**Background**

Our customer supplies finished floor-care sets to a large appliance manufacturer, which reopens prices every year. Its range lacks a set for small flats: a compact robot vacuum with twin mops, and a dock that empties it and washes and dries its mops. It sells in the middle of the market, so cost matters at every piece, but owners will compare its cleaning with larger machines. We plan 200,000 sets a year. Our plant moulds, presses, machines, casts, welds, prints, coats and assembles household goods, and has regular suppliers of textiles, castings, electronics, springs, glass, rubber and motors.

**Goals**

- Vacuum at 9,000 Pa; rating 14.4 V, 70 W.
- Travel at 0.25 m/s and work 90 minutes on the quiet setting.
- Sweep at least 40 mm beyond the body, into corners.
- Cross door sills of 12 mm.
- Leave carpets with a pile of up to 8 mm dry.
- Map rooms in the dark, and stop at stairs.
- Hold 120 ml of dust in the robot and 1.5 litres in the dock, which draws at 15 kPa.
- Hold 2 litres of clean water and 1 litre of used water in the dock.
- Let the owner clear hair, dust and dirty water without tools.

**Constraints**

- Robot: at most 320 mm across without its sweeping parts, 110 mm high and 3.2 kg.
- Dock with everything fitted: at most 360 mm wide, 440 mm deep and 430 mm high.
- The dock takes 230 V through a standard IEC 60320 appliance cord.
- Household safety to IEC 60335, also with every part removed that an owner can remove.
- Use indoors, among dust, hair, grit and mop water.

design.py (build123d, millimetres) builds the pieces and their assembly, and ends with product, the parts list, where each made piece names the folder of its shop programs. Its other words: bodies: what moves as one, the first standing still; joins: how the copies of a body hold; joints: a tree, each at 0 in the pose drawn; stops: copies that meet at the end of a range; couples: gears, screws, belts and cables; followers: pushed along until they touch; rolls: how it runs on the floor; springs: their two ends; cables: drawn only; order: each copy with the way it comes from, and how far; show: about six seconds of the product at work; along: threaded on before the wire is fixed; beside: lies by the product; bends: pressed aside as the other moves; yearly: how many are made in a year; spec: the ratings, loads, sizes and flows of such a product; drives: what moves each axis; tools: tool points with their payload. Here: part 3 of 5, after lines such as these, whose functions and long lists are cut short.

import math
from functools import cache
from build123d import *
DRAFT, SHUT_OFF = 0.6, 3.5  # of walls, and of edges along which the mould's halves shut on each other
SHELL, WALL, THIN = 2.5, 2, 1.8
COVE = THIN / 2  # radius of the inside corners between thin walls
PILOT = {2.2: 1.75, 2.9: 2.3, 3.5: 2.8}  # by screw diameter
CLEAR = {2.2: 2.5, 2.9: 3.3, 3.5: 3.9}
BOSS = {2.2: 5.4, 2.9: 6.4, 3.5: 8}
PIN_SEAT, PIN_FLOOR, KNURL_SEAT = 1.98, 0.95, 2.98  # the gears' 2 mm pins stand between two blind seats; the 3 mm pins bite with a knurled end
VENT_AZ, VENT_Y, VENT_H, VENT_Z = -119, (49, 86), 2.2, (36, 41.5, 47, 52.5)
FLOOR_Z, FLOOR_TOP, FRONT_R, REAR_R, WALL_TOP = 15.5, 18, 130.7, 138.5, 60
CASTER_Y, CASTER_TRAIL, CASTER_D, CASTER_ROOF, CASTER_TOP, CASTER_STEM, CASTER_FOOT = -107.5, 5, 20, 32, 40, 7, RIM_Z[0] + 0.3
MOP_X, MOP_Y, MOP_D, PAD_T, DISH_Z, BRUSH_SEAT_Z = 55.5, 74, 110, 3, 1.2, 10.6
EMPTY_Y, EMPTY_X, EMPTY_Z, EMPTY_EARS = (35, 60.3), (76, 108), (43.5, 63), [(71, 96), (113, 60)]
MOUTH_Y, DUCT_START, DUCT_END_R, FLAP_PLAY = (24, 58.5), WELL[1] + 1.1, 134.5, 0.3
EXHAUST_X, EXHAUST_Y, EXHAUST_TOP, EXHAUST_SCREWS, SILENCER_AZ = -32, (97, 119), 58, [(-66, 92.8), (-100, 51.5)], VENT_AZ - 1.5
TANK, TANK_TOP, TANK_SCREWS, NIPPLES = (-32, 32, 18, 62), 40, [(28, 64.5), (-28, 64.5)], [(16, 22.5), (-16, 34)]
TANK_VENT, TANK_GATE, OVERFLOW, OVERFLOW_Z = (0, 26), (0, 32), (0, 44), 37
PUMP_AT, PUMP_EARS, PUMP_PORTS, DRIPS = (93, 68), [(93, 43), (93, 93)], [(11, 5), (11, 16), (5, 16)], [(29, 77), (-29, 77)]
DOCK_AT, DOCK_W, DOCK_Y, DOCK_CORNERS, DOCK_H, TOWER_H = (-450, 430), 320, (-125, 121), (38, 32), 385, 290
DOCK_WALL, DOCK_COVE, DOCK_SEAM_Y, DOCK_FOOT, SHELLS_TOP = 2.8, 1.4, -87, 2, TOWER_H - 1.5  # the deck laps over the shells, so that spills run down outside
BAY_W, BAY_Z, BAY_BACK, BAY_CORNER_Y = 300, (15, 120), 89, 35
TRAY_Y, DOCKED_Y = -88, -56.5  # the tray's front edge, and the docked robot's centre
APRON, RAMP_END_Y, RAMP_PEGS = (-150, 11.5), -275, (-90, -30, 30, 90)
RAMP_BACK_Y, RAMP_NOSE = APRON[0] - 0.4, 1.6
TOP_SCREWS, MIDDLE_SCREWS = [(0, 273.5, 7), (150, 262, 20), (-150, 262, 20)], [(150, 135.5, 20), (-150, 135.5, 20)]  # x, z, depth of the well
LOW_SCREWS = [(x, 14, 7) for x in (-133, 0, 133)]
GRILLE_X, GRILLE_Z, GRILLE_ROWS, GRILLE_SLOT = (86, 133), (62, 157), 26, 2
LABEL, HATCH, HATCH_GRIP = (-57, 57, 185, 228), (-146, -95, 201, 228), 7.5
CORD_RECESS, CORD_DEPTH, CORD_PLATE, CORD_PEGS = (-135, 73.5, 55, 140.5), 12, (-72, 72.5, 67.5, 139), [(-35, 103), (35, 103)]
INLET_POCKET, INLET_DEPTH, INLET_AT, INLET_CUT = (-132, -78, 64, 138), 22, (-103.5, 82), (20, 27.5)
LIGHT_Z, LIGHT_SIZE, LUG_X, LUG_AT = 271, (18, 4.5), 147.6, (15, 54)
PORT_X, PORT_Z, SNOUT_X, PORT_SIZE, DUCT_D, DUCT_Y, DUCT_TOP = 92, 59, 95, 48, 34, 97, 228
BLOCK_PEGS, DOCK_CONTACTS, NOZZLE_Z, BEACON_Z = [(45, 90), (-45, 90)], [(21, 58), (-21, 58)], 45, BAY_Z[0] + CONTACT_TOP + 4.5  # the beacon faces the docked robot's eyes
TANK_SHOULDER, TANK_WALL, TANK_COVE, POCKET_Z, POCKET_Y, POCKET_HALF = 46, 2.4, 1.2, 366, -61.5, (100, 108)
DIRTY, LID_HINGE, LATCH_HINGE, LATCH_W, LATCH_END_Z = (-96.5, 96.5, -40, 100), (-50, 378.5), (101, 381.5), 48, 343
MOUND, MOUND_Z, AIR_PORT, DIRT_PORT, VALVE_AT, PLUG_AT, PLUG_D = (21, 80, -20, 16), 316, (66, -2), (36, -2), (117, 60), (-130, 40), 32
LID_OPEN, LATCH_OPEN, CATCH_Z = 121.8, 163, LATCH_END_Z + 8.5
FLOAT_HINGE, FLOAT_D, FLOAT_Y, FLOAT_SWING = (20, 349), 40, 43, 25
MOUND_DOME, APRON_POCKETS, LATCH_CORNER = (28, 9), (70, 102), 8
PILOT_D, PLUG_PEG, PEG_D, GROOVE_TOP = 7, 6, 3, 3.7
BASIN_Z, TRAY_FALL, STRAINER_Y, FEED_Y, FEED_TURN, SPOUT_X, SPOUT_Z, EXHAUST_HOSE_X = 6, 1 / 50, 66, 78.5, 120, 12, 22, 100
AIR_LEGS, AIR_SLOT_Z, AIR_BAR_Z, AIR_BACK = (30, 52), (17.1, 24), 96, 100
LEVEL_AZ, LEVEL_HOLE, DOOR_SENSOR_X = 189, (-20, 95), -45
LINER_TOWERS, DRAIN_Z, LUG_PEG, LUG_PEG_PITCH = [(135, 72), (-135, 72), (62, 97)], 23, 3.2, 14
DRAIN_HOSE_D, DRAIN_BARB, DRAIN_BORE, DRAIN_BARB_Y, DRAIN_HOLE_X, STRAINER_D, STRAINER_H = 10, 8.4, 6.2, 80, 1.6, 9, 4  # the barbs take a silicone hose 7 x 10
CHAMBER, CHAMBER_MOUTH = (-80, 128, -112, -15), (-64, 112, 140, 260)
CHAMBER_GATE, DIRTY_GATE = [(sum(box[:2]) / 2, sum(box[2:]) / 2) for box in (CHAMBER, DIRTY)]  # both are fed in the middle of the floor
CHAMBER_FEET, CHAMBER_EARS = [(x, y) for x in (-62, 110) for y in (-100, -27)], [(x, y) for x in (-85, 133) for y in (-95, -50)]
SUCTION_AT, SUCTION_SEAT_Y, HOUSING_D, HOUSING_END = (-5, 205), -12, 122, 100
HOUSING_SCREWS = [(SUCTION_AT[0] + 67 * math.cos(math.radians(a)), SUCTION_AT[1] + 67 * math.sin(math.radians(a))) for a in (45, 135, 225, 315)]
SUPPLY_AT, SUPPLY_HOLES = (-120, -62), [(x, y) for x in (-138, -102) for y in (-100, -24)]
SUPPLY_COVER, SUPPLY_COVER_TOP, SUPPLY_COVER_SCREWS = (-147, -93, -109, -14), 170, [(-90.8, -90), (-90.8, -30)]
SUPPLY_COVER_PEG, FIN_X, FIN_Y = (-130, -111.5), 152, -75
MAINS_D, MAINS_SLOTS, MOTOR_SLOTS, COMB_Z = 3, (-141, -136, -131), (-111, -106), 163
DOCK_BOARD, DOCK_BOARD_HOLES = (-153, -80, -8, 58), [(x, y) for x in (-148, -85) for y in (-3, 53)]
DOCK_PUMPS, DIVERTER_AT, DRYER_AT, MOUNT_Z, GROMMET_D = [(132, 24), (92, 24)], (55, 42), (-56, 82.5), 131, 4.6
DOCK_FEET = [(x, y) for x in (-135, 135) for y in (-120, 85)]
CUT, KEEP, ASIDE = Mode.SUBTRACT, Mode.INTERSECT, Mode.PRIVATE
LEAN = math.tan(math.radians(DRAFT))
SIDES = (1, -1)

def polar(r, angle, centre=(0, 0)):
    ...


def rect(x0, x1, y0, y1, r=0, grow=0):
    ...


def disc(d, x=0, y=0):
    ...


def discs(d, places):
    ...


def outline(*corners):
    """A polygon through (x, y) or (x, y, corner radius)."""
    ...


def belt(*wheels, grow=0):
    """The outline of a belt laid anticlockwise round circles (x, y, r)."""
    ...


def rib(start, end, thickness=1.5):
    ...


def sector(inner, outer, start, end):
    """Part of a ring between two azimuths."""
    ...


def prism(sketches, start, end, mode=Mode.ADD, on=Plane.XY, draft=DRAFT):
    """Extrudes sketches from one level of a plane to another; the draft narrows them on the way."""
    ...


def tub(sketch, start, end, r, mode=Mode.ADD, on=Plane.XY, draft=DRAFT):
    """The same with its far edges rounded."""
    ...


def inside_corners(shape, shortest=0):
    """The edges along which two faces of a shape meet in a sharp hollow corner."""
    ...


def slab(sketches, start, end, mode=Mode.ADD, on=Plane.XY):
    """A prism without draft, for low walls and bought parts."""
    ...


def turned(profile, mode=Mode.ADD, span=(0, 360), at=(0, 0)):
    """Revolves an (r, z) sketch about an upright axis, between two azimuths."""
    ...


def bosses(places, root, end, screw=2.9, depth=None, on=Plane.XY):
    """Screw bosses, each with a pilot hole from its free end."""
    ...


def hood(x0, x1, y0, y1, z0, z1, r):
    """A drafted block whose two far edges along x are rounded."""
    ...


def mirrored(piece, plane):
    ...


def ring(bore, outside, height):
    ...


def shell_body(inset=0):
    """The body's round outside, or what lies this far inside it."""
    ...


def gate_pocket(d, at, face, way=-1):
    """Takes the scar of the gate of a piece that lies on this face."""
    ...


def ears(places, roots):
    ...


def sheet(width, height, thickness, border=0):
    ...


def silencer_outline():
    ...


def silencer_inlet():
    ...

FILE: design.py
def silencer_outlet():
    window = rect(VENT_Y[0] + 7, VENT_Y[1] - 5, VENT_Z[0] - 3, VENT_Z[-1] + 2, 3)
    return slab(window, -90, -160, ASIDE, Plane.YZ) - slab(disc(2 * 129), 0, 90, ASIDE)


def make_silencer():
    with BuildPart() as part:
        prism(silencer_outline(), FLOOR_TOP, EXHAUST_TOP)
        prism(discs(BOSS[2.9], EXHAUST_SCREWS), FLOOR_TOP, FLOOR_TOP + 9)
        prism(offset(silencer_outline(), -SHELL, mode=ASIDE) - discs(BOSS[2.9] - 2, EXHAUST_SCREWS), FLOOR_TOP, EXHAUST_TOP - SHELL, CUT)
        prism(discs(PILOT[2.9], EXHAUST_SCREWS), FLOOR_TOP, FLOOR_TOP + 8.5, CUT)
        slab(silencer_inlet(), EXHAUST_X - 4, EXHAUST_X + 1, CUT, Plane.YZ)
        add(silencer_outlet(), mode=CUT)
    return part.part


def make_silencer_foam():
    return sheet(34, 36.8, 8)


def emptying_run(inset=0):
    """The duct's plan, past both its ends."""
    (y0, y1), (x0, x1) = EMPTY_Y, EMPTY_X
    flare = MOUTH_Y[0] - THIN + inset
    return outline((50, flare), (68 - inset / 3, flare), (84 - inset / 3, y0 + inset), (x1 - inset, y0 + inset, 22 - inset), (x1 - inset, 125), (x0 + inset, 125), (x0 + inset, y1 - inset, 5 + inset), (50, y1 - inset))


def emptying_plan():
    return emptying_run() & disc(2 * DUCT_END_R) & rect(DUCT_START, 150, 0, 150)


def emptying_channel():
    return prism(emptying_run(THIN), EMPTY_Z[1], EMPTY_Z[0] + THIN, ASIDE)


def emptying_land():
    """The core leans out over the edges of both ends, which are square under it."""
    return prism(emptying_run(0.9), EMPTY_Z[1], EMPTY_Z[0] + THIN, ASIDE, draft=SHUT_OFF)


def make_emptying_duct():
    low, top = EMPTY_Z
    with BuildPart() as part:
        prism(emptying_plan(), top, low)
        add(emptying_land() - slab(disc(2 * (DUCT_END_R - 0.2)) & rect(DUCT_START + 0.2, 150, 0, 150), top, low, ASIDE), mode=CUT)
        slab(ears(EMPTY_EARS, [(x + (8 if x < EMPTY_X[0] else -10), y) for x, y in EMPTY_EARS]), top, top - WALL)
        add(emptying_channel(), mode=CUT)
        slab(discs(CLEAR[2.9], EMPTY_EARS), top, top - WALL, CUT)
    return part.part


def make_emptying_lid():
    top = EMPTY_Z[1]
    with BuildPart() as part:
        slab(emptying_plan(), top, top + 1.5)
        slab((emptying_run(THIN + 0.1) - emptying_run(THIN + 1.2)) & emptying_plan(), top, top - 1.2)  # tongues that locate the weld
    return part.part


def make_outlet_boot():
    """Sits on the duct's end; its lip presses by 0.5 on the shell, round the dust outlet."""
    frame = *EMPTY_X, EMPTY_Z[0], EMPTY_Z[1] + 1.5, 2
    inside = lambda r: prism(disc(2 * r), EMPTY_Z[1] + 5, EMPTY_Z[0] - 5, ASIDE)
    with BuildPart() as part:
        slab(rect(*frame) - rect(*frame[:4], 3, -THIN), -70, -125, on=Plane.XZ)
        add(inside(DUCT_END_R + 1.6), mode=KEEP)
        slab(rect(*frame, -0.4) - rect(*frame, -1.2), -70, -125, on=Plane.XZ)
        add(Rot(0, 0, -90) * shell_body(SHELL - 0.5), mode=KEEP)
        add(inside(DUCT_END_R + 5 * LEAN), mode=CUT)
    return part.part


def make_reservoir():
    """Holds 41 ml up to its standpipe, which lets the rest of a filling run out into the dock's tray."""
    with BuildPart() as part:
        prism([rect(*TANK, 6)] + discs(BOSS[2.9], TANK_SCREWS), TANK_TOP, FLOOR_TOP)
        prism(discs(4, NIPPLES), -TANK[3] + 1, -TANK[3] - 6, on=Plane.XZ)
        prism(rect(*TANK, 6, grow=-1.6), TANK_TOP, FLOOR_TOP + 1.6, CUT)
        prism(disc(9, *OVERFLOW), FLOOR_TOP + 1, OVERFLOW_Z)
        prism(disc(6, *OVERFLOW), FLOOR_TOP, OVERFLOW_Z, CUT)
        prism(discs(PILOT[2.9], TANK_SCREWS), FLOOR_TOP, FLOOR_TOP + 10, CUT)
        prism(discs(3, TANK_SCREWS), TANK_TOP, FLOOR_TOP + 11.5, CUT)
        slab(discs(2, NIPPLES), -TANK[3] - 6, -TANK[3] + 3, CUT, Plane.XZ)
    return part.part


def make_reservoir_lid():
    with BuildPart() as part:
        slab(rect(*TANK, 6), TANK_TOP, TANK_TOP + 1.6)
        slab(rect(*TANK, 6, grow=-1.65), TANK_TOP, TANK_TOP - 2)
        slab(rect(*TANK, 6, grow=-2.8), TANK_TOP, TANK_TOP - 2, CUT)
        slab(disc(3, *TANK_VENT), TANK_TOP, TANK_TOP + 1.6, CUT)
    return part.part


def make_vent_membrane():
    """Passes air and holds water back."""
    with BuildPart() as part:
        slab(disc(8), 0, 0.3)
    return part.part


def make_relief_valve():
    """A duckbill cartridge: it keeps the water in when the robot is carried, and opens at 3 kPa."""
    with BuildPart() as part:
        turned(outline((1.6, 0), (3.1, 0), (3.05, 8), (1.9, 8), (0.3, 2.5), (0.9, 2.5), (2.1, 6), (2.1, 1), (1.6, 1)))
    return part.part


def make_pump():
    """Peristaltic pump with one inlet and two outlets, lying along y."""
    with BuildPart() as part:
        slab(rect(-11, 11, 0, 22, 4), -20, -2, on=Plane.XZ)
        slab(disc(20, 0, 11), -2, 20, on=Plane.XZ)
        slab([belt((0, s * 25, 3.4), (0, s * 17, 5)) for s in SIDES], 8, 10)
        slab([disc(CLEAR[2.9], 0, s * 25) for s in SIDES], 8, 10, CUT)
        slab(discs(3.6, PUMP_PORTS), -11, -16, on=Plane.YZ)
    return part.part


def make_fill_valve():
    with BuildPart() as part:
        turned(outline((1, -10), (2, -10), (2, -6), (4.5, -6), (4.5, 1.4), (3, 1.4), (1, -2)))
    return part.part


# ---- Dock
REAR = Plane.XZ.offset(-DOCK_Y[1])  # (x, z) on the rear face; its levels run into the tower
ROOF_TOP, DECK_UNDER, TANK_Z = BAY_Z[1] + DOCK_WALL, TOWER_H - DOCK_WALL, TOWER_H + TANK_WALL
BAY_R = ((BAY_W / 2 - 2) ** 2 + (BAY_BACK - BAY_CORNER_Y) ** 2) / (2 * (BAY_BACK - BAY_CORNER_Y))
INLET_WIRES = [(6.8, -7), (1, 7.4), (-4, 0.4)]  # neutral, live and earth, as the inlet lies
MOUNTED_AT = DOCK_PUMPS + [DIVERTER_AT, DRYER_AT]


def unit_ears(place):
    """The two screws of a pump, valve or dryer."""
    x, y = place
    return [(x - 26, y), (x + 26, y)] if place == DRYER_AT else [(x, y - 27), (x, y + 27)]


UNIT_EARS = [ear for place in MOUNTED_AT for ear in unit_ears(place)]


def dock_plan(inset=0, corner_less=None):
    """The tower from above: its sides lean in toward the rear by the draft."""
    front, back = DOCK_Y[0] + inset, DOCK_Y[1] - inset
    half = lambda y: DOCK_W / 2 - inset - (y - DOCK_SEAM_Y) * LEAN
    r_front, r_back = (r - (inset if corner_less is None else corner_less) for r in DOCK_CORNERS)
    return outline((-half(front), front, r_front), (half(front), front, r_front), (half(back), back, r_back), (-half(back), back, r_back))


def tower(inset=0, low=DOCK_FOOT, top=SHELLS_TOP):
    return slab(dock_plan(inset), low, top, ASIDE)


def screw_well(x, z, grow=0):
    """Round in the flat of the rear shell, and run out sideways in its corners."""
    return belt((x, z, 4.8), (math.copysign(170, x), z, 7.5), grow=grow) if abs(x) > 140 else disc(9.6 + 2 * grow, x, z)


def screw_lugs(screws, root):
    """Upright lugs from a plate at root, whose bosses take the rear shell's screws."""
    for x, z, depth in screws:
        face = depth + DOCK_WALL
        prism(rect(x - 4.6, x + 4.6, DOCK_Y[1] - face - 12, DOCK_Y[1] - face - 9), root, z + math.copysign(4.6, z - root))
        bosses([(x, z)], face + 10, face, 3.5, 10.7, REAR)


def make_rear_shell():
    screws, reach = TOP_SCREWS + MIDDLE_SCREWS + LOW_SCREWS, (HATCH[0], HATCH[1] + HATCH_GRIP, *HATCH[2:])
    pitch, middle = (GRILLE_Z[1] - GRILLE_Z[0] - GRILLE_SLOT) / (GRILLE_ROWS - 1), sum(GRILLE_X) / 2
    with BuildPart() as backing:
        for x, z, depth in screws:
            prism(screw_well(x, z, 2.2), 0, depth + DOCK_WALL, on=REAR)
        prism(rect(*CORD_RECESS, 6, DOCK_WALL), 0, CORD_DEPTH + DOCK_WALL, on=REAR)
        prism(rect(*INLET_POCKET, 5, DOCK_WALL), 0, INLET_DEPTH + 2, on=REAR)
        add(prism(rect(*reach, 3, 2.4), 0, 20, ASIDE, REAR) - tower(4.6))
        add(tower(1), mode=KEEP)
    with BuildPart() as part:
        add(tower())
        add(tower(DOCK_WALL), mode=CUT)
        slab(rect(-170, 170, -170, DOCK_SEAM_Y), 0, TOWER_H, CUT)
        add(backing.part)
        x0, x1, z0, z1 = CORD_RECESS
        fillet(inside_corners(part.part, 40).filter_by_position(Axis.Z, z0 - 4, z1 + 4).filter_by_position(Axis.X, x0 - 4, x1 + 4), DOCK_COVE)
        for x, z, depth in (TOP_SCREWS[0], LOW_SCREWS[1]):  # collars that centre the shell on deck and base
            slab(disc(11, x, z) - disc(7.76, x, z), depth + DOCK_WALL, depth + DOCK_WALL + 1.5, on=REAR)
        for x, z, depth in screws:
            prism(screw_well(x, z), 0, depth, CUT, REAR)
        tub(rect(*CORD_RECESS, 6), 0, CORD_DEPTH, DOCK_COVE, CUT, REAR, 3)
        tub(rect(*INLET_POCKET, 5), 0, INLET_DEPTH, DOCK_COVE, CUT, REAR, 1)
        add(prism(rect(*reach, 3), 0, 20, ASIDE, REAR) - tower(2.2), mode=CUT)
        slab(rect(*LABEL, 3), 0, 0.3, CUT, REAR)
        slots = [rect(*xs, z, z + GRILLE_SLOT, 0.9) for xs in ((GRILLE_X[0], middle - 1), (middle + 1, GRILLE_X[1])) for z in (GRILLE_Z[0] + k * pitch for k in range(GRILLE_ROWS))]
        holes = discs(CLEAR[3.5], [s[:2] for s in screws]) + discs(PLUG_PEG + 0.2, CORD_PEGS)
        slab(slots, 0, 4.5, CUT, REAR)
        slab(holes + [Pos(*INLET_AT) * rect(-INLET_CUT[0] / 2, INLET_CUT[0] / 2, -INLET_CUT[1] / 2, INLET_CUT[1] / 2, 1)] + hatch_slots(), 0, 25, CUT, REAR)
    return part.part


def hatch_slots(grow=0):
    """Too narrow for a finger, which would otherwise reach the mains wiring"""
    return [rect(HATCH[0] + 20, HATCH[1] - 4, z, z + 6.5, 2, grow) for z in (HATCH[2] + 4, HATCH[3] - 10.5)]


def make_hatch():
    with BuildPart() as part:
        add(slab(rect(*HATCH, 3, -0.4), -1, 20, ASIDE, REAR) & tower())
        add(tower(2.2), mode=CUT)
        prism(hatch_slots(0.7), 6, 2, on=REAR, draft=9)  # soft plugs that widen behind the wall
        slab(hatch_slots(-1.3), 2.2, 6, CUT, REAR)
    return part.part


def make_cord_holder():
    with BuildPart() as part:
        slab(rect(*CORD_PLATE, 6), 0, 2.6, on=REAR)
        fillet(part.faces().sort_by(Axis.Y)[-1].edges(), 1)
        spool = [(x, z, 16) for x, z in CORD_PEGS]
        prism(belt(*spool), 2.6, CORD_DEPTH, on=REAR)
        prism(belt(*spool, grow=-1.6), CORD_DEPTH, 2.6, CUT, REAR)
        prism(discs(PLUG_PEG + 1.2, CORD_PEGS), 2.6, CORD_DEPTH, on=REAR)
        slab(discs(PLUG_PEG, CORD_PEGS), CORD_DEPTH, CORD_DEPTH + DOCK_WALL, on=REAR)
        prism(discs(PLUG_PEG - 2.2, CORD_PEGS), CORD_DEPTH + DOCK_WALL, 2.6, CUT, REAR)
    return part.part


def make_mains_inlet():
    """IEC 60320 C14 for a 2 mm panel, standing upright; z runs outward."""
    w, h = INLET_CUT[0] / 2, INLET_CUT[1] / 2
    with BuildPart() as part:
        slab(rect(-12, 12, -15.5, 15.5, 2), 0, 3)
        slab(rect(-w, w, -h, h, 2.5, -0.2), 0, -16)
        slab([outline((s * (h - 0.5), -2.1), (s * (h + 0.7), -2.1), (s * (h - 0.5), -9)) for s in SIDES], -4, 4, on=Plane.YZ)  # snaps
        slab(outline((-8.3, -7.3), (-3.3, -12.3), (8.3, -12.3), (8.3, 12.3), (-3.3, 12.3), (-8.3, 7.3)), 3, -13.5, CUT)
        pins = (-2, 0), (2, 7), (2, -7)
        slab([rect(x - 2, x + 2, y - 1, y + 1) for x, y in pins], 1.5, -14)
        slab([rect(x - 3.15, x + 3.15, y - 0.4, y + 0.4) for x, y in pins], -16, -24)
    return part.part


def make_inlet_boot():
    """Covers the inlet's tabs and their flag receptacles, and grips the three wires where they leave it."""
    w, h = INLET_CUT[0] / 2, INLET_CUT[1] / 2
    with BuildPart() as part:
        slab(rect(-w, w, -h, h, 2.5, 0.8), -9.5, -25.5)
        slab(rect(-w, w, -h, h, 2.5, -0.3), -9.5, -24.5, CUT)
        slab([disc(MAINS_D, x, -20) for x, _ in INLET_WIRES], 0, -h - 1, CUT, Plane.XZ)
    return part.part


def door_collar(grow=0):
    return rect(*CHAMBER_MOUTH, 8, grow - 2)


def light_slot(grow=0):
    return rect(-LIGHT_SIZE[0] / 2, LIGHT_SIZE[0] / 2, LIGHT_Z - LIGHT_SIZE[1] / 2, LIGHT_Z + LIGHT_SIZE[1] / 2, 2.2, grow)


def make_front_panel():
    """Pulls off forward; its collar is the bag chamber's door."""
    front = -DOCK_Y[0]
    with BuildPart() as part:
        add(tower(0, BAY_Z[1]))
        add(tower(DOCK_WALL, BAY_Z[1]), mode=CUT)
        slab(rect(-170, 170, DOCK_SEAM_Y - 0.3, 170), 0, TOWER_H, CUT)
        prism(door_collar(), front - 2, front - 20, on=Plane.XZ)
        prism(door_collar(-1.6), front - 20, front - DOCK_WALL, CUT, Plane.XZ)
        slab(light_slot(), front, front - DOCK_WALL, CUT, Plane.XZ)
        slab(disc(8.4, DOOR_SENSOR_X, LIGHT_Z) - disc(6.1, DOOR_SENSOR_X, LIGHT_Z), front - 2, front - DOCK_WALL - 1.2, on=Plane.XZ)  # seat of the door's magnet
    return part.part


def make_door_seal():
    """Squeezed by 30 % between the panel's collar and the chamber's mouth; its friction keeps the panel on with about 15 N."""
    with BuildPart() as part:
        slab(door_collar(2.95) - door_collar(-0.13), 0, 3)
    return part.part


def make_light_window():
    front = -DOCK_Y[0]
    with BuildPart() as part:
        slab(light_slot(-0.1), front, front - DOCK_WALL, on=Plane.XZ)
        slab(light_slot(1.5), front - DOCK_WALL, front - DOCK_WALL - 1.2, on=Plane.XZ)
    return part.part


def make_status_lamp():
    with BuildPart() as part:
        slab(rect(-11, 11, -4, 4), 0, 1.2)
        slab([rect(x - 1.7, x + 1.7, -1.4, 1.4) for x in (-5, 5)], 1.2, 3)
    return part.part


def make_magnetic_switch():
    with BuildPart() as part:
        slab(rect(-8, 8, -4, 4), 0, 1.2)
        slab([rect(-1.5, 1.5, -0.8, 0.8), rect(4.5, 8, -3, 3)], 1.2, 3)
    return part.part


def make_level_sensor():
    """Feels water through the walls of basin and tray."""
    with BuildPart() as part:
        slab(rect(-7, 7, -3.5, 3.5, 1), 0, 4)
    return part.part


def bay_plan(grow=0, front=-170):
    """The bay from above; its sides flare toward the mouth."""
    half = lambda y: BAY_W / 2 + grow - 2 * (y - DOCK_SEAM_Y) / (BAY_CORNER_Y - DOCK_SEAM_Y)
    centre = BAY_BACK - BAY_R
    return outline((-half(front), front), (half(front), front), (half(110), 110), (-half(110), 110)) & (disc(2 * (BAY_R + grow), 0, centre))


def tray_plan(grow=0):
    front = outline((-140, -45, 4), (-101, -45, 8), (-88, TRAY_Y, 30), (88, TRAY_Y, 30), (101, -45, 8), (140, -45, 4), (140, 100), (-140, 100))
    plan = (front & disc(2 * (BAY_R - 5), 0, BAY_BACK - BAY_R)).face()
    return offset(plan.fillet_2d(5, plan.vertices().sort_by(Axis.Y)[-2:]), grow, mode=ASIDE)


def base_plan(inset=0):
    half, edge = DOCK_W / 2 - inset, DOCK_SEAM_Y - 0.3 - inset
    inner = half - DOCK_WALL - 0.3
    return outline((-half, APRON[0] + inset, 8 - inset), (half, APRON[0] + inset, 8 - inset), (half, edge), (inner, edge), (inner - 2, 100 - inset, 14 - inset), (2 - inner, 100 - inset, 14 - inset), (-inner, edge), (-half, edge))


def apron_slope(lower=0):
    top = BAY_Z[0] - lower
    return slab(outline((APRON[0] - 10, APRON[1] - lower - 0.7), (-100, top, 40), (DOCK_Y[1], top), (DOCK_Y[1], 40), (APRON[0] - 10, 40)), -170, 170, ASIDE, Plane.YZ)


def make_dock_base():
    top, sump = BAY_Z[0], BASIN_Z
    with BuildPart() as hollow:
        prism(base_plan(DOCK_WALL), DOCK_FOOT, top)
        add(apron_slope(DOCK_WALL), mode=CUT)
        prism(tray_plan(2.6), top, sump - DOCK_WALL, CUT)
        prism([rect(x - 0.9, x + 0.9, -170, -46 if abs(x) > 100 else TRAY_Y - 1) for x in (-111, -55, 0, 55, 111)] + [rect(-170, 170, y - 0.9, y + 0.9) for y in (-130, -108)], top, DOCK_FOOT, CUT)
        prism(discs(BOSS[3.5] + 0.5, LINER_TOWERS) + discs(13, DOCK_FEET), top, DOCK_FOOT, CUT)
    with BuildPart() as part:
        prism(base_plan(), DOCK_FOOT, top)
        add([apron_slope(), hollow.part], mode=CUT)
        fillet([e for e in inside_corners(part.part) if e.bounding_box().min.Z > sump], COVE)  # all round the ceilings
        tub(tray_plan(), top, sump, COVE, CUT)
        gate_pocket(7, (0, STRAINER_Y), sump)
        slab(rect(-15.3, 15.3, TRAY_Y - 16.3, TRAY_Y + 4, 2), top, top - 1.6, CUT)  # for the tray's tab
        slab([rect(s * APRON_POCKETS[0], s * APRON_POCKETS[1], TRAY_Y - 16, TRAY_Y - 2, 1) for s in SIDES], top, top - 1, CUT)
        for s in SIDES:  # chocks keep the wheels back against the sprung contacts
            slab(outline((DOCKED_Y - 20, top), (DOCKED_Y - 12.6, top + 2.4, 1), (DOCKED_Y - 7, top)), s * 105, s * 123, on=Plane.YZ)
        prism(discs(7.5, DOCK_FEET), DOCK_FOOT, top - 4.2, CUT)
        prism(discs(PILOT[3.5], LINER_TOWERS), top, DOCK_FOOT + 1.2, CUT)
        slab(discs(PILOT_D - 0.05, LINER_TOWERS), top, top - 1.6, CUT)
        slab(disc(4.5, *LEVEL_HOLE), top, top - DOCK_WALL, CUT)  # for the level sensor's lead
        slab(rect(-125, 125, APRON[0] - 12, APRON[0] + 1, 1), DOCK_FOOT, DOCK_FOOT + 3)  # lip for the ramp
        slab([rect(x - 8, x + 8, APRON[0] - 8, APRON[0] - 4.5) for x in RAMP_PEGS], DOCK_FOOT, DOCK_FOOT + 3, CUT)
        slab(rect(-140, 140, 99, 112, 1), DOCK_FOOT, DOCK_FOOT + DOCK_WALL)
        screw_lugs(LOW_SCREWS, DOCK_FOOT + 1)
        fillet(inside_corners(part.part, 100).group_by(Axis.Y)[-1], COVE)
    return part.part


def ramp_level(y):
    return RAMP_NOSE + (APRON[1] - RAMP_NOSE) * (y - RAMP_END_Y) / (RAMP_BACK_Y - RAMP_END_Y)


def ramp_slope(lower=0):
    """All that lies above the ramp's face, or above a slope this far under it."""
    y0, y1 = RAMP_END_Y - 5, RAMP_BACK_Y + 30
    return slab(outline((y0, ramp_level(y0) - lower), (y1, ramp_level(y1) - lower), (y1, 30), (y0, 30)), -170, 170, ASIDE, Plane.YZ)


def ramp_room():
    """The hollow under the ramp, which is open toward the dock."""
    return prism(rect(-147.6, 147.6, RAMP_END_Y + 14, RAMP_BACK_Y + 25, 6), 0, APRON[1] + 1, ASIDE, draft=SHUT_OFF) - ramp_slope(2.4)


def make_ramp():
    y0, y1, high, level = RAMP_END_Y, RAMP_BACK_Y, APRON[1], ramp_level
    caster = DOCKED_Y + CASTER_Y - CASTER_TRAIL
    crest = [(caster - 60, level(caster - 60)), (caster - 7, BAY_Z[0]), (caster + 7, BAY_Z[0]), (y1 - 1, level(y1 - 1))]
    hump = lambda less: slab(outline(*[(y, z - less) for y, z in crest], (y1 - 1, 0), (caster - 60, 0)), -20, 20, ASIDE, Plane.YZ) & prism(rect(-14, 14, caster - 59, y1 - 1, grow=-less), 0, 20, ASIDE)
    with BuildPart() as hollow:
        add(ramp_room())
        add(hump(2.4) - prism(rect(-20, 20, y1 - 13, y1), 20, 0, ASIDE))
        prism([rect(x - 0.8, x + 0.8, y0, y1 - 14) for x in range(-120, 121, 30)], BAY_Z[0], 0, CUT)
        prism([rect(x - 7.7, x + 7.7, APRON[0] - 7.7, APRON[0] - 4.8) for x in RAMP_PEGS], high, DOCK_FOOT, CUT)
        prism([rect(x - 0.8, x + 0.8, y1 - 11, y1 - 1) for x in (-110, 0, 110)], high, DOCK_FOOT + 3, CUT)
    with BuildPart() as part:
        prism(outline((-150, y0, 25), (150, y0, 25), (150, y1), (-150, y1)), 0, high + 1)
        add(ramp_slope(), mode=CUT)
        add(hump(0))  # carries the caster, so that the docked robot stands level
        add(hollow.part, mode=CUT)
        for y in range(y0 + 22, round(y1) - 5, 12):  # treads for the wheels
            slab([rect(s * 96, s * 126, y - 1.2, y + 1.2, 1) for s in SIDES], level(y) - 0.6, level(y) + 1)
    return part.part


def tray_fall(level):
    """All that lies above a shallow cone whose lowest point is the strainer, at this level."""
    return turned(outline((0, level), (7, level), (207, level + 200 * TRAY_FALL), (207, 40), (0, 40)), ASIDE, at=(0, STRAINER_Y))


def feed_channel(half):
    """Runs along the tray's back, and from there under each pad to its middle."""
    pad = MOP_X, DOCKED_Y + MOP_Y
    (x0, y0), (x1, y1) = (polar(r, FEED_TURN, pad) for r in (15, (FEED_Y - pad[1]) / math.sin(math.radians(FEED_TURN))))
    return rib((-x1, y1), (x1, y1), 2 * half) + [rib((s * x0, y0), (s * x1, y1), 2 * half) for s in SIDES]

def make_wash_tray():
    """Clean water falls into the feed channel, whose rim stands 2.5 higher than the pads that close it from above; so it wells up into them.
    The ribs scrape the pads, and the floor falls to the strainer."""
    floor, top = BASIN_Z + WALL, BAY_Z[0]
    pads = [(s * MOP_X, DOCKED_Y + MOP_Y) for s in SIDES]
    plan = (tray_plan(-2.4) - feed_channel(4.2)).face()
    with BuildPart() as pool:
        prism(plan.fillet_2d(1.5, plan.vertices().sort_by(Axis.Y)[-2:]), top, floor - 1)
        add(tray_fall(floor), mode=KEEP)
        fillet(pool.faces().sort_by(SortBy.AREA)[-2:].sort_by(Axis.Z)[0].outer_wire().edges(), COVE)
    with BuildPart() as underside:
        prism(tray_plan(-2.4), BASIN_Z - 2, top)
        add(tray_fall(BASIN_Z + 0.1), mode=CUT)
        fillet(underside.faces().sort_by(Axis.Z)[-1].outer_wire().edges(), COVE)
    with BuildPart() as part:
        tub(tray_plan(-0.4), top, BASIN_Z, COVE)
        add(pool.part, mode=CUT)
        prism([Pos(*pad) * Rot(0, 0, 90 + s * (FEED_TURN - 90 + a)) * rect(14, 52, -0.9, 0.9, 0.5) for pad, s in zip(pads, SIDES) for a in range(30, 360, 30)], BASIN_Z, top)
        fillet(inside_corners(part.part).filter_by_position(Axis.Y, TRAY_Y, FEED_Y - 6), COVE)  # roots of the ribs
        slab(rect(-15, 15, TRAY_Y - 16, TRAY_Y + 1.5, 2), top, top - 1.6)
        prism(feed_channel(4.2), top, top + 2.5)
        prism(rect(SPOUT_X - 6, SPOUT_X + 6, FEED_Y - 4, FEED_Y - 2.4), top + 2.5, SPOUT_Z + 4)  # turns the jet down
        for pad in pads:
            prism(disc(MOP_D + 4, *pad), top + 3, top, CUT)
        tub(feed_channel(2.4), top + 2.5, top - 1.5, COVE, CUT)
        prism(disc(STRAINER_D + 2 * THIN, 0, STRAINER_Y), floor, floor + STRAINER_H)  # strainer round the drain elbow
        prism(disc(STRAINER_D, 0, STRAINER_Y), floor + STRAINER_H, floor, CUT)
        slab([Pos(0, STRAINER_Y) * Rot(0, 0, a) * rect(-6.8, 6.8, -0.7, 0.7) for a in (0, 60, 120)], floor + STRAINER_H, floor, CUT)
        add(underside.part, mode=CUT)
        tub(feed_channel(2.3), BASIN_Z, top - 3.3, COVE, CUT)
        slab(disc(10, 0, STRAINER_Y), BASIN_Z, BASIN_Z + 1)  # foot
    return part.part


DRAIN_MOUTH_Z, DRAIN_TOP = BASIN_Z + WALL + 1.5, DRAIN_Z + DRAIN_HOSE_D / 2


def drain_riser():
    return prism(disc(DRAIN_BORE, 0, STRAINER_Y), DRAIN_MOUTH_Z, DRAIN_TOP - 1.5, ASIDE)


def make_drain_elbow():
    """Hangs on the dirty-water hose and lifts off the tray. Its collar closes the strainer above, so that all water passes the slots"""
    seat, leg, collar = BASIN_Z + WALL + STRAINER_H, STRAINER_D / 2 - 0.2, STRAINER_D / 2 + THIN
    with BuildPart() as part:
        turned(outline((0, DRAIN_MOUTH_Z), (leg - 0.2, DRAIN_MOUTH_Z), (leg, seat), (collar, seat), (collar, seat + 1.3), (4.7, seat + 1.4, 0.6), (4.7, DRAIN_TOP, 0.6), (0, DRAIN_TOP)), at=(0, STRAINER_Y))
        tub(disc(DRAIN_BARB, 0, DRAIN_Z), -STRAINER_Y, -DRAIN_BARB_Y, 0.4, on=Plane.XZ)
        prism(disc(DRAIN_BORE - 0.2, 0, DRAIN_Z), -DRAIN_BARB_Y, -STRAINER_Y, CUT, Plane.XZ)
        add(drain_riser(), mode=CUT)
    return part.part


def lug_holes():
    return discs(LUG_PEG, [(LUG_AT[0] + s * LUG_PEG_PITCH / 2, LUG_AT[1]) for s in SIDES])


def liner_windows():
    contacts = rect(-26, 26, NOZZLE_Z - 6, BEACON_Z + 7, 3)
    air = [rect(s * (AIR_LEGS[0] + THIN), s * (AIR_LEGS[1] - THIN), *AIR_SLOT_Z, 1.5) for s in SIDES]
    hoses = [disc(DRAIN_HOSE_D + 2, DRAIN_HOLE_X, DRAIN_Z), disc(4.4, SPOUT_X, SPOUT_Z), disc(5.8, EXHAUST_HOSE_X, SPOUT_Z)]
    return [disc(DUCT_D + 0.3, PORT_X, PORT_Z), contacts] + air + hoses + discs(PLUG_PEG + 0.3, BLOCK_PEGS)


def make_bay_liner():
    low, roof = BAY_Z
    root = 3.9
    with BuildPart() as part:
        with BuildSketch(Plane.XY.offset(roof)):
            add(dock_plan(DOCK_WALL + 0.3))
            # notches: duct and hoses on one side, the mains on the other, and the 20 V leads between them
            add([rect(-170, 170, 104, 130), rect(PORT_X - 19, PORT_X + 35, DUCT_Y - 19, 130, 6), rect(-38, -14, AIR_BACK + 0.5, 130, 1.5)], mode=CUT)
            add([rect(-140, -74.5, 91, 130, 2), rect(INLET_AT[0] - 12, INLET_AT[0] + 9, 76, 100, 3)], mode=CUT)
        extrude(amount=DOCK_WALL)
        jambs = rect(-DOCK_W / 2, DOCK_W / 2, DOCK_SEAM_Y, DOCK_SEAM_Y + root) & rect(-DOCK_W / 2, DOCK_W / 2, -100, -70, grow=-DOCK_WALL - 0.4)
        prism(bay_plan(root - 1.1, DOCK_SEAM_Y + 1) + jambs - bay_plan(-1.1), roof, low)
        bay = bay_plan(1).face()
        fillet([e for e in inside_corners(part.part) if e.center().Z > roof - 1 and bay.is_inside((e @ 0.5) - (0, 0, roof))], DOCK_COVE)  # round the bay's ceiling
        slab(lug_holes(), -170, 170, CUT, Plane.YZ)
        prism(discs(13.4, LINER_TOWERS), roof, low)
        prism(discs(9.8, LINER_TOWERS), ROOF_TOP, low + DOCK_WALL, CUT)
        slab(discs(CLEAR[3.5], LINER_TOWERS), low, low + DOCK_WALL, CUT)
        prism(discs(BOSS[2.9] + 0.6, UNIT_EARS), ROOF_TOP, MOUNT_Z)
        slab(discs(GROMMET_D + 0.06, UNIT_EARS), MOUNT_Z, MOUNT_Z + 2)  # collars for the units' grommets
        prism(discs(PILOT[2.9], UNIT_EARS), MOUNT_Z + 2, ROOF_TOP, CUT)
        slab(discs(3.2, SUPPLY_HOLES + DOCK_BOARD_HOLES) + discs(CLEAR[2.9], SUPPLY_COVER_SCREWS) + [disc(PEG_D, *SUPPLY_COVER_PEG)], roof, ROOF_TOP, CUT)
        slab([disc(PILOT_D, *at) - disc(CLEAR[3.5], *at) for at in LINER_TOWERS], low, low - 1.5)
        screw_lugs(MIDDLE_SCREWS, ROOF_TOP - 1)
        slab(discs(CLEAR[3.5], CHAMBER_FEET) + [rect(DRYER_AT[0] - 15, DRYER_AT[0] + 15, DRYER_AT[1] + 6, DRYER_AT[1] + 16, 2)], roof, ROOF_TOP, CUT)
        slab(liner_windows(), -100, -52, CUT, Plane.XZ)
        gate_pocket(10, CHAMBER_GATE, ROOF_TOP)
    return part.part


def make_guide_lug():
    """Steers the robot's flank; z runs from the wall into the bay."""
    with BuildPart() as part:
        prism(rect(-15, 15, -6, 6, 3), 0, 19, draft=3)
        fillet(part.edges().group_by(Axis.Z)[-1], 1.5)
        prism(rect(-15, 15, -6, 6, 3, -1.6), 0, 17.4, CUT, draft=3)
        prism(discs(LUG_PEG + 0.2, [(s * LUG_PEG_PITCH / 2, 0) for s in SIDES]), 18, 0, draft=0.5)
        slab(discs(LUG_PEG - 0.2, [(s * LUG_PEG_PITCH / 2, 0) for s in SIDES]), 0, -3)
    return part.part


def bay_wall_face(grow=0, past=0):
    """All that lies ahead of the bay's back wall."""
    return prism(disc(2 * (BAY_R + grow), 0, BAY_BACK - BAY_R), BAY_Z[0], BAY_Z[1] + past, ASIDE)


def bay_wall_back(past=0):
    """All that lies ahead of that wall's outer face."""
    return prism(disc(2 * (BAY_R + DOCK_WALL + past * LEAN), 0, BAY_BACK - BAY_R), BAY_Z[1] + past, BAY_Z[0] - past, ASIDE)


def dryer_duct_outline(inset=0):
    (inner, outer), foot, top, end = AIR_LEGS, BAY_Z[0] + 0.3 + inset, BAY_Z[1] - inset, DRYER_AT[0] - 17 + inset
    inner, outer, bar = inner + inset, outer - inset, AIR_BAR_Z + inset
    r = THIN + 1.5 - inset
    return outline((end, top), (end, bar + 10, r), (-outer, bar - 10, 6), (-outer, foot, r), (-inner, foot, r), (-inner, bar, 6), (inner, bar, 6), (inner, foot, r), (outer, foot, r), (outer, top, 12))


def dryer_duct_mouth():
    return prism(rect(DRYER_AT[0] - 15.6, DRYER_AT[0] + 15.6, BAY_Z[1] - 6, BAY_Z[1] + 6), -70, THIN - AIR_BACK, ASIDE, Plane.XZ, SHUT_OFF)


def make_dryer_duct():
    """Lies behind the bay's wall, and leads the warm air down to a slot behind each pad; the pads are lifted into its stream"""
    with BuildPart() as part:
        tub(dryer_duct_outline(), -76, -AIR_BACK, 1.2, on=Plane.XZ)
        tub(dryer_duct_outline(THIN), -76, THIN - AIR_BACK, COVE, CUT, Plane.XZ)
        add([bay_wall_back(), dryer_duct_mouth()], mode=CUT)
    return part.part


def make_contact_block():
    face = outline((-60, 108, 3), (-60, 46), (-115, 46, 2), (-115, 38, 2), (-30, 38), (-30, 30, 3), (30, 30, 3), (30, 38), (70, 38, 2), (70, 46, 2), (60, 46), (60, 108, 3))
    with BuildPart() as part:
        slab(face, -95, -50, on=Plane.XZ)
        add(bay_wall_face(), mode=KEEP)
        prism(discs(PLUG_PEG + 0.08, BLOCK_PEGS), -81, -88, on=Plane.XZ, draft=0.5)
        prism(discs(PLUG_PEG - 2.6, BLOCK_PEGS), -88, -84, CUT, Plane.XZ)
        add(bay_wall_face(-3), mode=CUT)
        slab(discs(6.1, DOCK_CONTACTS + [(0, NOZZLE_Z)]) + [rect(-12, 12, BEACON_Z - 4, BEACON_Z + 4, 2)], -95, -80, CUT, Plane.XZ)
    return part.part


def make_dock_contact():
    with BuildPart() as part:
        turned(outline((0, 8), (2, 8, 1.5), (2, 2), (3, 2), (3, -6), (0.8, -6), (0.8, -9), (0, -9)))
    return part.part


def make_nozzle():
    with BuildPart() as part:
        turned(outline((0.8, 8), (1.4, 8), (2.4, 3), (3, 3), (3, -5), (2, -5), (2, -10), (0.8, -10)))
    return part.part


def make_beacon():
    with BuildPart() as part:
        slab(rect(-12, 12, -4, 4, 2, -0.05), 0, -9)
    return part.part


def docked_robot(inset):
    return Pos(0, DOCKED_Y, BAY_Z[0]) * Rot(0, 0, -90) * shell_body(inset)


def make_dust_port():
    """A rubber snout that stands 2 clear of the docked robot; only its thin lip is pressed, by 0.8."""
    mouth = SNOUT_X - PORT_SIZE / 2, SNOUT_X + PORT_SIZE / 2, PORT_Z - PORT_SIZE / 2, PORT_Z + PORT_SIZE / 2, 11
    with BuildPart() as part:
        slab(rect(*mouth), -80, 0, on=Plane.XZ)
        add(docked_robot(-2), mode=CUT)
        slab(rect(*mouth, -3.5), -80, 0, on=Plane.XZ)
        add(docked_robot(0.8), mode=CUT)
        add(bay_wall_face(), mode=KEEP)
        slab(rect(*mouth, -4.5), -55, 0, CUT, Plane.XZ)
        add(slab(rect(*mouth, -4.5), -80, 0, ASIDE, Plane.XZ) & docked_robot(-2), mode=CUT)
        slab(disc(DUCT_D - 0.8, PORT_X, PORT_Z), -90, 0, CUT, Plane.XZ)
    return part.part


def duct_bore(d, past=0):
    """Runs from the dust port up behind the bay and forward into the bag."""
    with BuildPart() as part:
        with BuildLine(Plane.YZ.offset(PORT_X)) as path:
            FilletPolyline((58 - past, PORT_Z), (DUCT_Y, PORT_Z), (DUCT_Y, DUCT_TOP), (-34 - past, DUCT_TOP), radius=19)
        sweep(Plane.XZ.offset(past - 58) * disc(d, PORT_X, PORT_Z).faces()[0], path.line)
    return part.part


def duct_core(way):
    """The steel in one half; its ends lean out of the mouths."""
    reach = outline((57, 0), (150, 0), (150, 300), (-35, 300), (-35, 150), (57, 150))
    return duct_bore(DUCT_D - WALL, 2) & prism(reach, PORT_X, PORT_X + way * (DUCT_D + WALL) / 2, ASIDE, Plane.YZ, SHUT_OFF)


def make_left_duct_half():
    with BuildPart() as part:
        add(duct_bore(DUCT_D))
        add(duct_bore(DUCT_D - 2 * WALL, 2), mode=CUT)
        split(bisect_by=Plane.YZ.offset(PORT_X), keep=Keep.TOP)
    return part.part


def duct_mouth_cut():
    return slab(outline((PORT_X - 1, 58), (PORT_X - 20, 72), (PORT_X - 20, 50), (PORT_X - 1, 50)), 0, 100, ASIDE)


def make_right_duct_half():
    """Its mouth is cut back, to end inside the rubber snout and 4 clear of the docked robot."""
    with BuildPart() as part:
        add(mirrored(make_left_duct_half(), Plane.YZ.offset(PORT_X)))
        add(duct_mouth_cut(), mode=CUT)
    return part.part


def chamber_ports():
    """The motor's grid and the duct's hole."""
    return [Pos(*SUCTION_AT) * sector(7, 26, a + 7, a + 53) for a in range(0, 360, 60)] + [disc(DUCT_D + 0.3, PORT_X, DUCT_TOP)]


def make_bag_chamber():
    back = -CHAMBER[3]
    with BuildPart() as part:
        prism(rect(*CHAMBER, 12), DECK_UNDER, ROOF_TOP)
        slab([belt((x, y, 4), (x + (6 if x < 0 else -6), y, 5)) for x, y in CHAMBER_EARS], DECK_UNDER, DECK_UNDER - 3)
        prism(discs(BOSS[3.5], CHAMBER_EARS), DECK_UNDER - 3, DECK_UNDER - 11)
        prism(disc(HOUSING_D + 2, *SUCTION_AT) - disc(HOUSING_D - 3, *SUCTION_AT), back + 2.6, -SUCTION_SEAT_Y, on=Plane.XZ)
        crush_ribs = discs(1, [polar(HOUSING_D / 2 - 2, a, SUCTION_AT) for a in range(0, 360, 15)])
        slab(disc(HOUSING_D - 3.7, *SUCTION_AT) + crush_ribs - disc(HOUSING_D - 7, *SUCTION_AT), back + 2.6, -SUCTION_SEAT_Y - 2.5, on=Plane.XZ)  # spigot for the housing
        prism(discs(BOSS[3.5], HOUSING_SCREWS), back + 2.6, -SUCTION_SEAT_Y - 6, on=Plane.XZ)
        # Fins keep fingers out of the wiring when the front panel is off.
        prism(rect(SUPPLY_COVER[1] + 4, FIN_X + 1.5, FIN_Y - 2.1, FIN_Y + 2.1), DECK_UNDER, ROOF_TOP + 1, draft=0.5)
        prism(rect(-FIN_X, CHAMBER[0], FIN_Y - 2.1, FIN_Y + 2.1), DECK_UNDER, SUPPLY_COVER_TOP + 4, draft=0.5)
        fillet(inside_corners(part.part, 100).filter_by(GeomType.LINE), DOCK_COVE)
        fillet(inside_corners(part.part, 300).sort_by(SortBy.LENGTH)[::2], 0.8)  # inside the spigot and outside its seat
        prism(rect(*CHAMBER, 12, -DOCK_WALL), DECK_UNDER, ROOF_TOP + DOCK_WALL, CUT)
        prism(discs(PILOT[3.5], HOUSING_SCREWS), -SUCTION_SEAT_Y - 6, back + 2, CUT, Plane.XZ)
        prism(discs(PILOT[3.5], CHAMBER_EARS), DECK_UNDER, DECK_UNDER - 11, CUT)
        prism(discs(BOSS[3.5], CHAMBER_FEET), ROOF_TOP + 2, ROOF_TOP + 13)
        prism([rect(x - 1, x + 1, -100, -30) for x in (-35, 25, 85)], ROOF_TOP + 2, CHAMBER_MOUTH[2] + 2)  # rails for the bag
        fillet(inside_corners(part.part, 10).filter_by_position(Axis.Z, ROOF_TOP + 2, ROOF_TOP + 3), DOCK_COVE)
        prism(discs(PILOT[3.5], CHAMBER_FEET), ROOF_TOP, ROOF_TOP + 11.5, CUT)
        slab(rect(*CHAMBER_MOUTH, 8), -CHAMBER[2] + 1, -CHAMBER[2] - 6, CUT, Plane.XZ)
        slab(chamber_ports(), back - 1, back + 6, CUT, Plane.XZ)
    return part.part


def make_dust_bag():
    size = CHAMBER_MOUTH[0] + 2, CHAMBER_MOUTH[1] - 1, CHAMBER_MOUTH[2] + 2, CHAMBER_MOUTH[3] - 2, 10
    with BuildPart() as part:
        slab(rect(*size), 26, 104, on=Plane.XZ)
        slab(rect(*size, -1), 29, 103, CUT, Plane.XZ)
        slab(disc(DUCT_D + 0.1, PORT_X, DUCT_TOP), 25, 30, CUT, Plane.XZ)
    return part.part


def make_motor_filter():
    return sheet(70, 70, 5)


BRUSH_LEADS = [(SUCTION_AT[0] + x, SUCTION_AT[1]) for x in (-41, 41)]


def make_motor_housing():
    start, end = -SUCTION_SEAT_Y, -HOUSING_END
    with BuildPart() as part:
        prism(disc(HOUSING_D + 2, *SUCTION_AT), start, end, on=Plane.XZ)
        add([slab(belt((x, z, 4.6), (x + (SUCTION_AT[0] - x) * 0.15, z + (SUCTION_AT[1] - z) * 0.15, 6)), start - 6, start - 9, ASIDE, Plane.XZ) for x, z in HOUSING_SCREWS])
        slab(discs(BOSS[3.5] + 0.6, HOUSING_SCREWS), start + 1, start - 6, CUT, Plane.XZ)
        tub(disc(HOUSING_D - 3, *SUCTION_AT), start, end + 2.5, 1.2, CUT, Plane.XZ)
        slab(discs(CLEAR[3.5], HOUSING_SCREWS), start - 6, start - 9, CUT, Plane.XZ)
        # Ribs above and below both brush holders take the motor's starting torque and carry its rear.
        prism([Pos(*SUCTION_AT) * rect(s * 37, s * (HOUSING_D / 2 - 2), e * 7.1, e * 9.7) for s in SIDES for e in SIDES], end + 2.5, -70, on=Plane.XZ)
        slab([Pos(*SUCTION_AT) * sector(38, 54, a + b, a + b + 32) for a in (0, 180) for b in (-72, -34.7, 2.7, 40)], end, end + 2.5, CUT, Plane.XZ)
        slab(discs(MAINS_D + 0.2, BRUSH_LEADS), end, end + 2.5, CUT, Plane.XZ)
    return part.part


def make_suction_motor():
    """Through-flow vacuum motor; z runs from its inlet toward the brushes."""
    with BuildPart() as part:
        turned(outline((17, 0), (53, 0, 5), (53, 42), (36, 48), (36, 78), (26, 84), (26, 96), (14, 98), (14, 104), (0, 104), (0, 14), (17, 14)))
        slab([rect(s * 25, s * 44, -7, 7) for s in SIDES], 82, 93)
    return part.part


def make_motor_seat():
    return ring(56, 100, 6)


def make_motor_jacket():
    return ring(103.5, 118.6, 10)


def make_motor_cushion():
    """Flame-retardant foam (UL 94 HF-1)"""
    return ring(10, 50, 6)


def make_tank_deck():
    spigots = [AIR_PORT, DIRT_PORT]
    with BuildPart() as part:
        slab(dock_plan(), TOWER_H, SHELLS_TOP + 0.1)
        slab(dock_plan(DOCK_WALL + 0.3), TOWER_H, DECK_UNDER)
        prism(rect(*MOUND, 7, -3), TOWER_H, MOUND_Z)
        prism(rect(*MOUND, 7, -3 - DOCK_WALL), DECK_UNDER, MOUND_Z - DOCK_WALL, CUT)
        for places, root, top in ((spigots, MOUND_Z, MOUND_Z + 12), ([VALVE_AT], TOWER_H, TOWER_H + 8)):
            prism(discs(9.6, places), root, top)
            for place in places if places is spigots else ():  # the two flanks of the O-ring's groove
                turned(rect(0, 6.25, root, root + 1), at=place)
                turned(outline((0, root + GROOVE_TOP), (6.25, root + GROOVE_TOP), (6.25, root + 4.7), (4.6, root + 6), (0, root + 6)), at=place)
            prism([disc(DRAIN_BARB if place == DIRT_PORT else 5.2, *place) for place in places], root - 1, root - 14)  # barbs
            prism(discs(6.4, places), top, root, CUT)
            prism([disc(DRAIN_BORE if place == DIRT_PORT else 3.2, *place) for place in places], root, root - 14, CUT)
        prism([rect(s * 140, s * 141.8, FIN_Y + 5, 84) for s in SIDES] + [rect(-140, 140, y, y + THIN) for y in (34, 76)], DECK_UNDER, DECK_UNDER - 8)  # ribs
        slab(rect(*CHAMBER, 12, -DOCK_WALL - 0.2), DECK_UNDER, DECK_UNDER - 3)  # lip that closes the bag chamber
        slab(rect(*CHAMBER, 12, -DOCK_WALL - 1.8), DECK_UNDER, DECK_UNDER - 3, CUT)
        slab(discs(CLEAR[3.5], CHAMBER_EARS), TOWER_H, DECK_UNDER, CUT)
        screw_lugs(TOP_SCREWS, DECK_UNDER + 1)
    return part.part


@cache
def tank_body(inset=0):
    """The clean tank's outside, or what lies this far inside it."""
    start, lean = DOCK_H - TANK_SHOULDER, (DOCK_H - TANK_SHOULDER - TANK_Z) * LEAN
    with BuildPart() as part:
        rows = [(lean + TANK_SHOULDER - (TANK_SHOULDER - inset) * math.cos(a), start + (TANK_SHOULDER - inset) * math.sin(a)) for a in map(math.radians, (0, 15, 30, 45, 60, 75, 87))]
        sections = [Pos(0, 0, z) * dock_plan(less, lean + inset + 0.4 * (less - lean - inset)).faces()[0] for less, z in rows]
        loft(sections)
        loft([Pos(0, 0, TANK_Z) * dock_plan(inset).faces()[0], sections[0]], ruled=True)
    return part.part


def lid_pocket(grow=0):
    (low, high), z = POCKET_HALF, POCKET_Z - grow
    wide = low + (high - low) * (DOCK_H + 5 - POCKET_Z) / (DOCK_H - POCKET_Z) + grow
    sides = slab(outline((-low - grow, z), (low + grow, z), (wide, DOCK_H + 5), (-wide, DOCK_H + 5)), -140, 80, ASIDE, Plane.XZ)
    return sides & prism(rect(-130, 130, POCKET_Y - grow - 0.1, 135), DOCK_H + 5, z - 1, ASIDE)


def rounded_pocket(grow=0):
    pocket = lid_pocket(grow).solid()
    return pocket.fillet(TANK_COVE + grow, [e for e in pocket.edges() if e.center().Z < DOCK_H and e.center().Y < DOCK_Y[1]])


def hinge_lug(hinge_at, root, x0, x1, r=3.5):
    """An upright lug with a round end about a hinge that runs along x."""
    y, z = hinge_at
    half = r + 0.05 + abs(z - root) * LEAN + r * LEAN
    return hood(x0, x1, y - half, y + half, root, z + math.copysign(r, z - root), r - 0.4)


def tank_vents():
    """Under the hinge's bridges; they let air into the clean tank."""
    y, z = LID_HINGE
    return prism([rect(s * 68.7, s * 76.1, y - 2.6, y + 2.6) for s in SIDES], POCKET_Z - TANK_WALL - 1, z, ASIDE, draft=SHUT_OFF)


def make_tank_dome():
    y, z = LID_HINGE
    legs = slab(outline((y - 4.4, POCKET_Z), (y + 4.4, POCKET_Z), (y + 3.6, z), (y - 3.6, z)), -90, 90, ASIDE, Plane.YZ)
    with BuildPart() as part:
        add(tank_body())
        add(tank_body(TANK_WALL) - rounded_pocket(TANK_WALL), mode=CUT)
        fillet(inside_corners(part.part), TANK_COVE)
        add(prism(disc(PLUG_D + 4, *PLUG_AT), DOCK_H, 364, ASIDE) & tank_body(TANK_WALL / 2))
        add(rounded_pocket(), mode=CUT)
        slab(rect(*DIRTY, 16, -TANK_WALL), POCKET_Z, POCKET_Z - TANK_WALL, CUT)
        prism(disc(PLUG_D + 0.2, *PLUG_AT), DOCK_H, 364, CUT)
        for s in SIDES:
            add(hinge_lug(LID_HINGE, POCKET_Z, s * 70, s * 75))  # a bridge over the lid's pin, and a saddle under it
            prism(rect(s * 71.2, s * 73.8, POCKET_Y - 1, y - 2), POCKET_Z, z + 2)  # ties the bridge to the wall that stops the open lid
            add(prism(rect(s * 70, s * 78.5, y - 5, y + 5), POCKET_Z, z, ASIDE) & legs)
            slab(disc(3.15, *LID_HINGE), s * 69, s * 80, CUT, Plane.YZ)
        add(tank_vents(), mode=CUT)
        # The catch's lead-in draws the lid 1.2 down on its seal; the rest of its underside follows the latch's swing.
        slab(outline((117, CATCH_Z - 4.7), (121.6, CATCH_Z - 1.9), (122.5, CATCH_Z), (122.5, CATCH_Z + 0.7), (117, CATCH_Z + 4.5)), -15, 15, on=Plane.YZ)
    return part.part


def make_tank_floor():
    with BuildPart() as part:
        slab(dock_plan(), TOWER_H, TANK_Z)
        slab(dock_plan(TANK_WALL + 0.2) - dock_plan(TANK_WALL + 1.8), TANK_Z, TANK_Z + 3)  # tongues that locate the welds
        slab(rect(*DIRTY, 16, 1) - rect(*DIRTY, 16, -0.6), TANK_Z, TANK_Z + 3)
        prism(disc(20, *VALVE_AT), TANK_Z, TANK_Z + 12)
        prism(Pos(*VALVE_AT) * rect(-13.4, -11.8, -8, 8), TANK_Z, TANK_Z + 27)  # fin beside the valve
        prism(discs(12, CHAMBER_EARS), TANK_Z, TANK_Z + 3)  # room for the deck's screws
        slab(discs(8, CHAMBER_EARS), TOWER_H, TOWER_H + 3.2, CUT)
        prism(disc(16.1, *VALVE_AT), TANK_Z + 12, TOWER_H, CUT)
        slab(rect(*MOUND, 7, -TANK_WALL), TOWER_H, TANK_Z, CUT)
        gate_pocket(9, DIRTY_GATE, TANK_Z)
    return part.part


def make_dirty_tank():
    top, crown, ports = POCKET_Z - TANK_WALL, MOUND_Z + 0.3 + TANK_WALL, [AIR_PORT, DIRT_PORT]
    with BuildPart() as part:
        prism(rect(*DIRTY, 16), top, TANK_Z)
        prism(rect(*DIRTY, 16, -TANK_WALL), top, TANK_Z + WALL, CUT)
        tub(rect(*MOUND, 7), TANK_Z + 1, crown, 3)
        fillet(inside_corners(part.part), TANK_COVE)
        prism(discs(14, ports), crown, 340)
        for port in ports:
            turned(outline((0, crown), (9.8, crown), (8.4, crown + 5.7), (0, crown + 5.7)), at=port)
        turned(outline((0, crown), (3.5, crown), (3, crown + 1.8, 2), (0, crown + 1.8)), at=MOUND_DOME)
        prism(Pos(*DIRT_PORT) * rect(-0.7, 0.7, 6, 13), crown, crown + 10)  # rib
        tub(rect(*MOUND, 7, -TANK_WALL), TANK_Z, MOUND_Z + 0.3, COVE, CUT)
        prism(discs(10.2, ports), MOUND_Z, 340, CUT)
        for port in ports:  # seats that squeeze the O-rings on the deck's spigots by 19 %
            turned(outline((0, MOUND_Z + 0.3), (6.9, MOUND_Z + 0.3), (6.42, MOUND_Z + 1.2), (6.36, MOUND_Z + 6.4), (0, MOUND_Z + 6.4)), CUT, at=port)
    return part.part


def make_tank_lid():
    with BuildPart() as rib:
        prism(rect(*DIRTY, 16, 2.2), DOCK_H, POCKET_Z + 2.8)  # squeezes the seal by 30 %
        prism(rect(*DIRTY, 16, -0.4), POCKET_Z + 2.8, DOCK_H, CUT)
        add(tank_body(1), mode=KEEP)
    with BuildPart() as arms:  # carry the hinges
        prism([rect(s * 66, s * 68.4, DIRTY[2], 40) for s in SIDES] + [rect(s * 65, s * 69.4, LID_HINGE[0], DIRTY[2] - 1) for s in SIDES], DOCK_H, 376)
        add(tank_body(1), mode=KEEP)
    with BuildPart() as part:
        add(tank_body())
        add(tank_body(TANK_WALL), mode=CUT)
        add(lid_pocket(-0.5), mode=KEEP)
        corners = [rect(s * 69.8, s * 120, -70, LID_HINGE[0] + 6.5, 1) for s in SIDES]  # clear the hinges and the pocket's sides
        corners += [outline(*[(s * x, LID_HINGE[0] + y) for x, y in ((105, 6), (120, 6), (120, 16), (108, 16))[::s]]) for s in SIDES]
        slab([rect(-120, 120, -70, LID_HINGE[0] - 9)] + corners, POCKET_Z, DOCK_H + 1, CUT)
        add(rib.part)
        fillet(inside_corners(part.part), TANK_COVE)
        add(arms.part)
        fillet(inside_corners(part.part, 50), 0.8)
        for s in SIDES:
            add(hinge_lug(LID_HINGE, DOCK_H - 1, s * 64.6, s * 69.8))
            add(hinge_lug(LATCH_HINGE, 371, s * (LATCH_W / 2 + 0.15), s * (LATCH_W / 2 + 6), 3.2) - tank_body(1))
            slab(disc(KNURL_SEAT, *LID_HINGE), s * 60, s * 76, CUT, Plane.YZ)
            slab(disc(KNURL_SEAT, *LATCH_HINGE), s * 20, s * 35, CUT, Plane.YZ)
    return part.part


def make_lid_seal():
    with BuildPart() as part:
        slab(rect(*DIRTY, 16, 3.2) - rect(*DIRTY, 16, -2), 0, 4)
    return part.part


def make_tank_latch():
    (y, z), end = LATCH_HINGE, LATCH_END_Z
    with BuildSketch() as profile:
        add(outline((y, z + 3), (112, z + 3, 12), (124.8, 360, 30), (124.8, end, 1), (121.5, end), (120.5, end + 4.6), (120.5, end + 5.8), (122.8, end + 7.2), (122.8, 358, 27), (110.4, z + 0.2, 9), (y, z + 0.2)))
        add(disc(6.2, y, z))
    with BuildPart() as part:
        for s in SIDES:
            prism(profile.sketch, 0, s * LATCH_W / 2, on=Plane.YZ)
            prism(disc(3.3, y, z), s * LATCH_W / 2, s * (LATCH_W / 2 - 10), CUT, Plane.YZ)
        slab(rect(-LATCH_W / 2, LATCH_W / 2, end, DOCK_H + 20, LATCH_CORNER), -90, -130, KEEP, Plane.XZ)
    return part.part


def plug_tab():
    return Pos(*PLUG_AT) * rect(9, 21, -6, 6, 3)


def make_fill_plug():
    with BuildPart() as part:
        prism(disc(PLUG_D + 1.2, *PLUG_AT), DOCK_H, 362)
        add(tank_body(), mode=KEEP)
        add(slab(disc(PLUG_D - 6, *PLUG_AT), 362, DOCK_H, ASIDE) & tank_body(3), mode=CUT)
        add((slab(plug_tab(), 362, DOCK_H + 5, ASIDE) & Pos(0, 0, 1.6) * tank_body()) - Pos(0, 0, -0.02) * tank_body())  # pull tab
        turned(outline((0, 343), (1.4, 343, 1), (2, 379), (0, 379)), at=PLUG_AT)  # tail
    return part.part


def make_spigot_ring():
    with BuildPart() as part:
        Torus(5.5, 1)
    return part.part


def make_clean_valve():
    """Opens on the deck's spigot, and draws through the tube loop."""
    with BuildPart() as part:
        turned(outline((4.9, 0), (7.85, 0), (8, 12), (9.5, 12), (9.5, 15), (6, 16), (6, 24), (3, 24), (3, 30), (2, 30), (2, 9), (4.9, 9)))
    return part.part


def make_air_cap():
    """Carries the rubber seat for the float's lever, and the bracket of its pivot."""
    (x, y), (hinge_y, z) = AIR_PORT, FLOAT_HINGE
    with BuildPart() as part:
        turned(outline((6.9, 331), (8.8, 331), (8.6, z - 2.5, 1.5), (1.5, z - 2.5), (1.5, z - 4.5), (6.75, z - 4.5)), at=AIR_PORT)
        prism(rect(x - 5.6, x + 5.6, y + 7.5, hinge_y + 4), 331, 333.4)
        for s in SIDES:
            add(hinge_lug(FLOAT_HINGE, 333.4, x + s * 1.6, x + s * 5.4))
        slab(disc(KNURL_SEAT, *FLOAT_HINGE), x - 6, x + 6, CUT, Plane.YZ)
    return part.part


def make_air_seat():
    return ring(3, 13, 1)


def make_elbow():
    x, y = DIRT_PORT
    with BuildPart() as part:
        turned(outline((0, 331), (9, 331), (8.8, 358, 8), (0, 358)), at=DIRT_PORT)
        prism(disc(14, y, 349), x, x - 22, on=Plane.YZ)
        prism(disc(13.35, x, y), 331, 353, CUT)
        prism(disc(10, y, 349), x - 22, x, CUT, Plane.YZ)
    return part.part
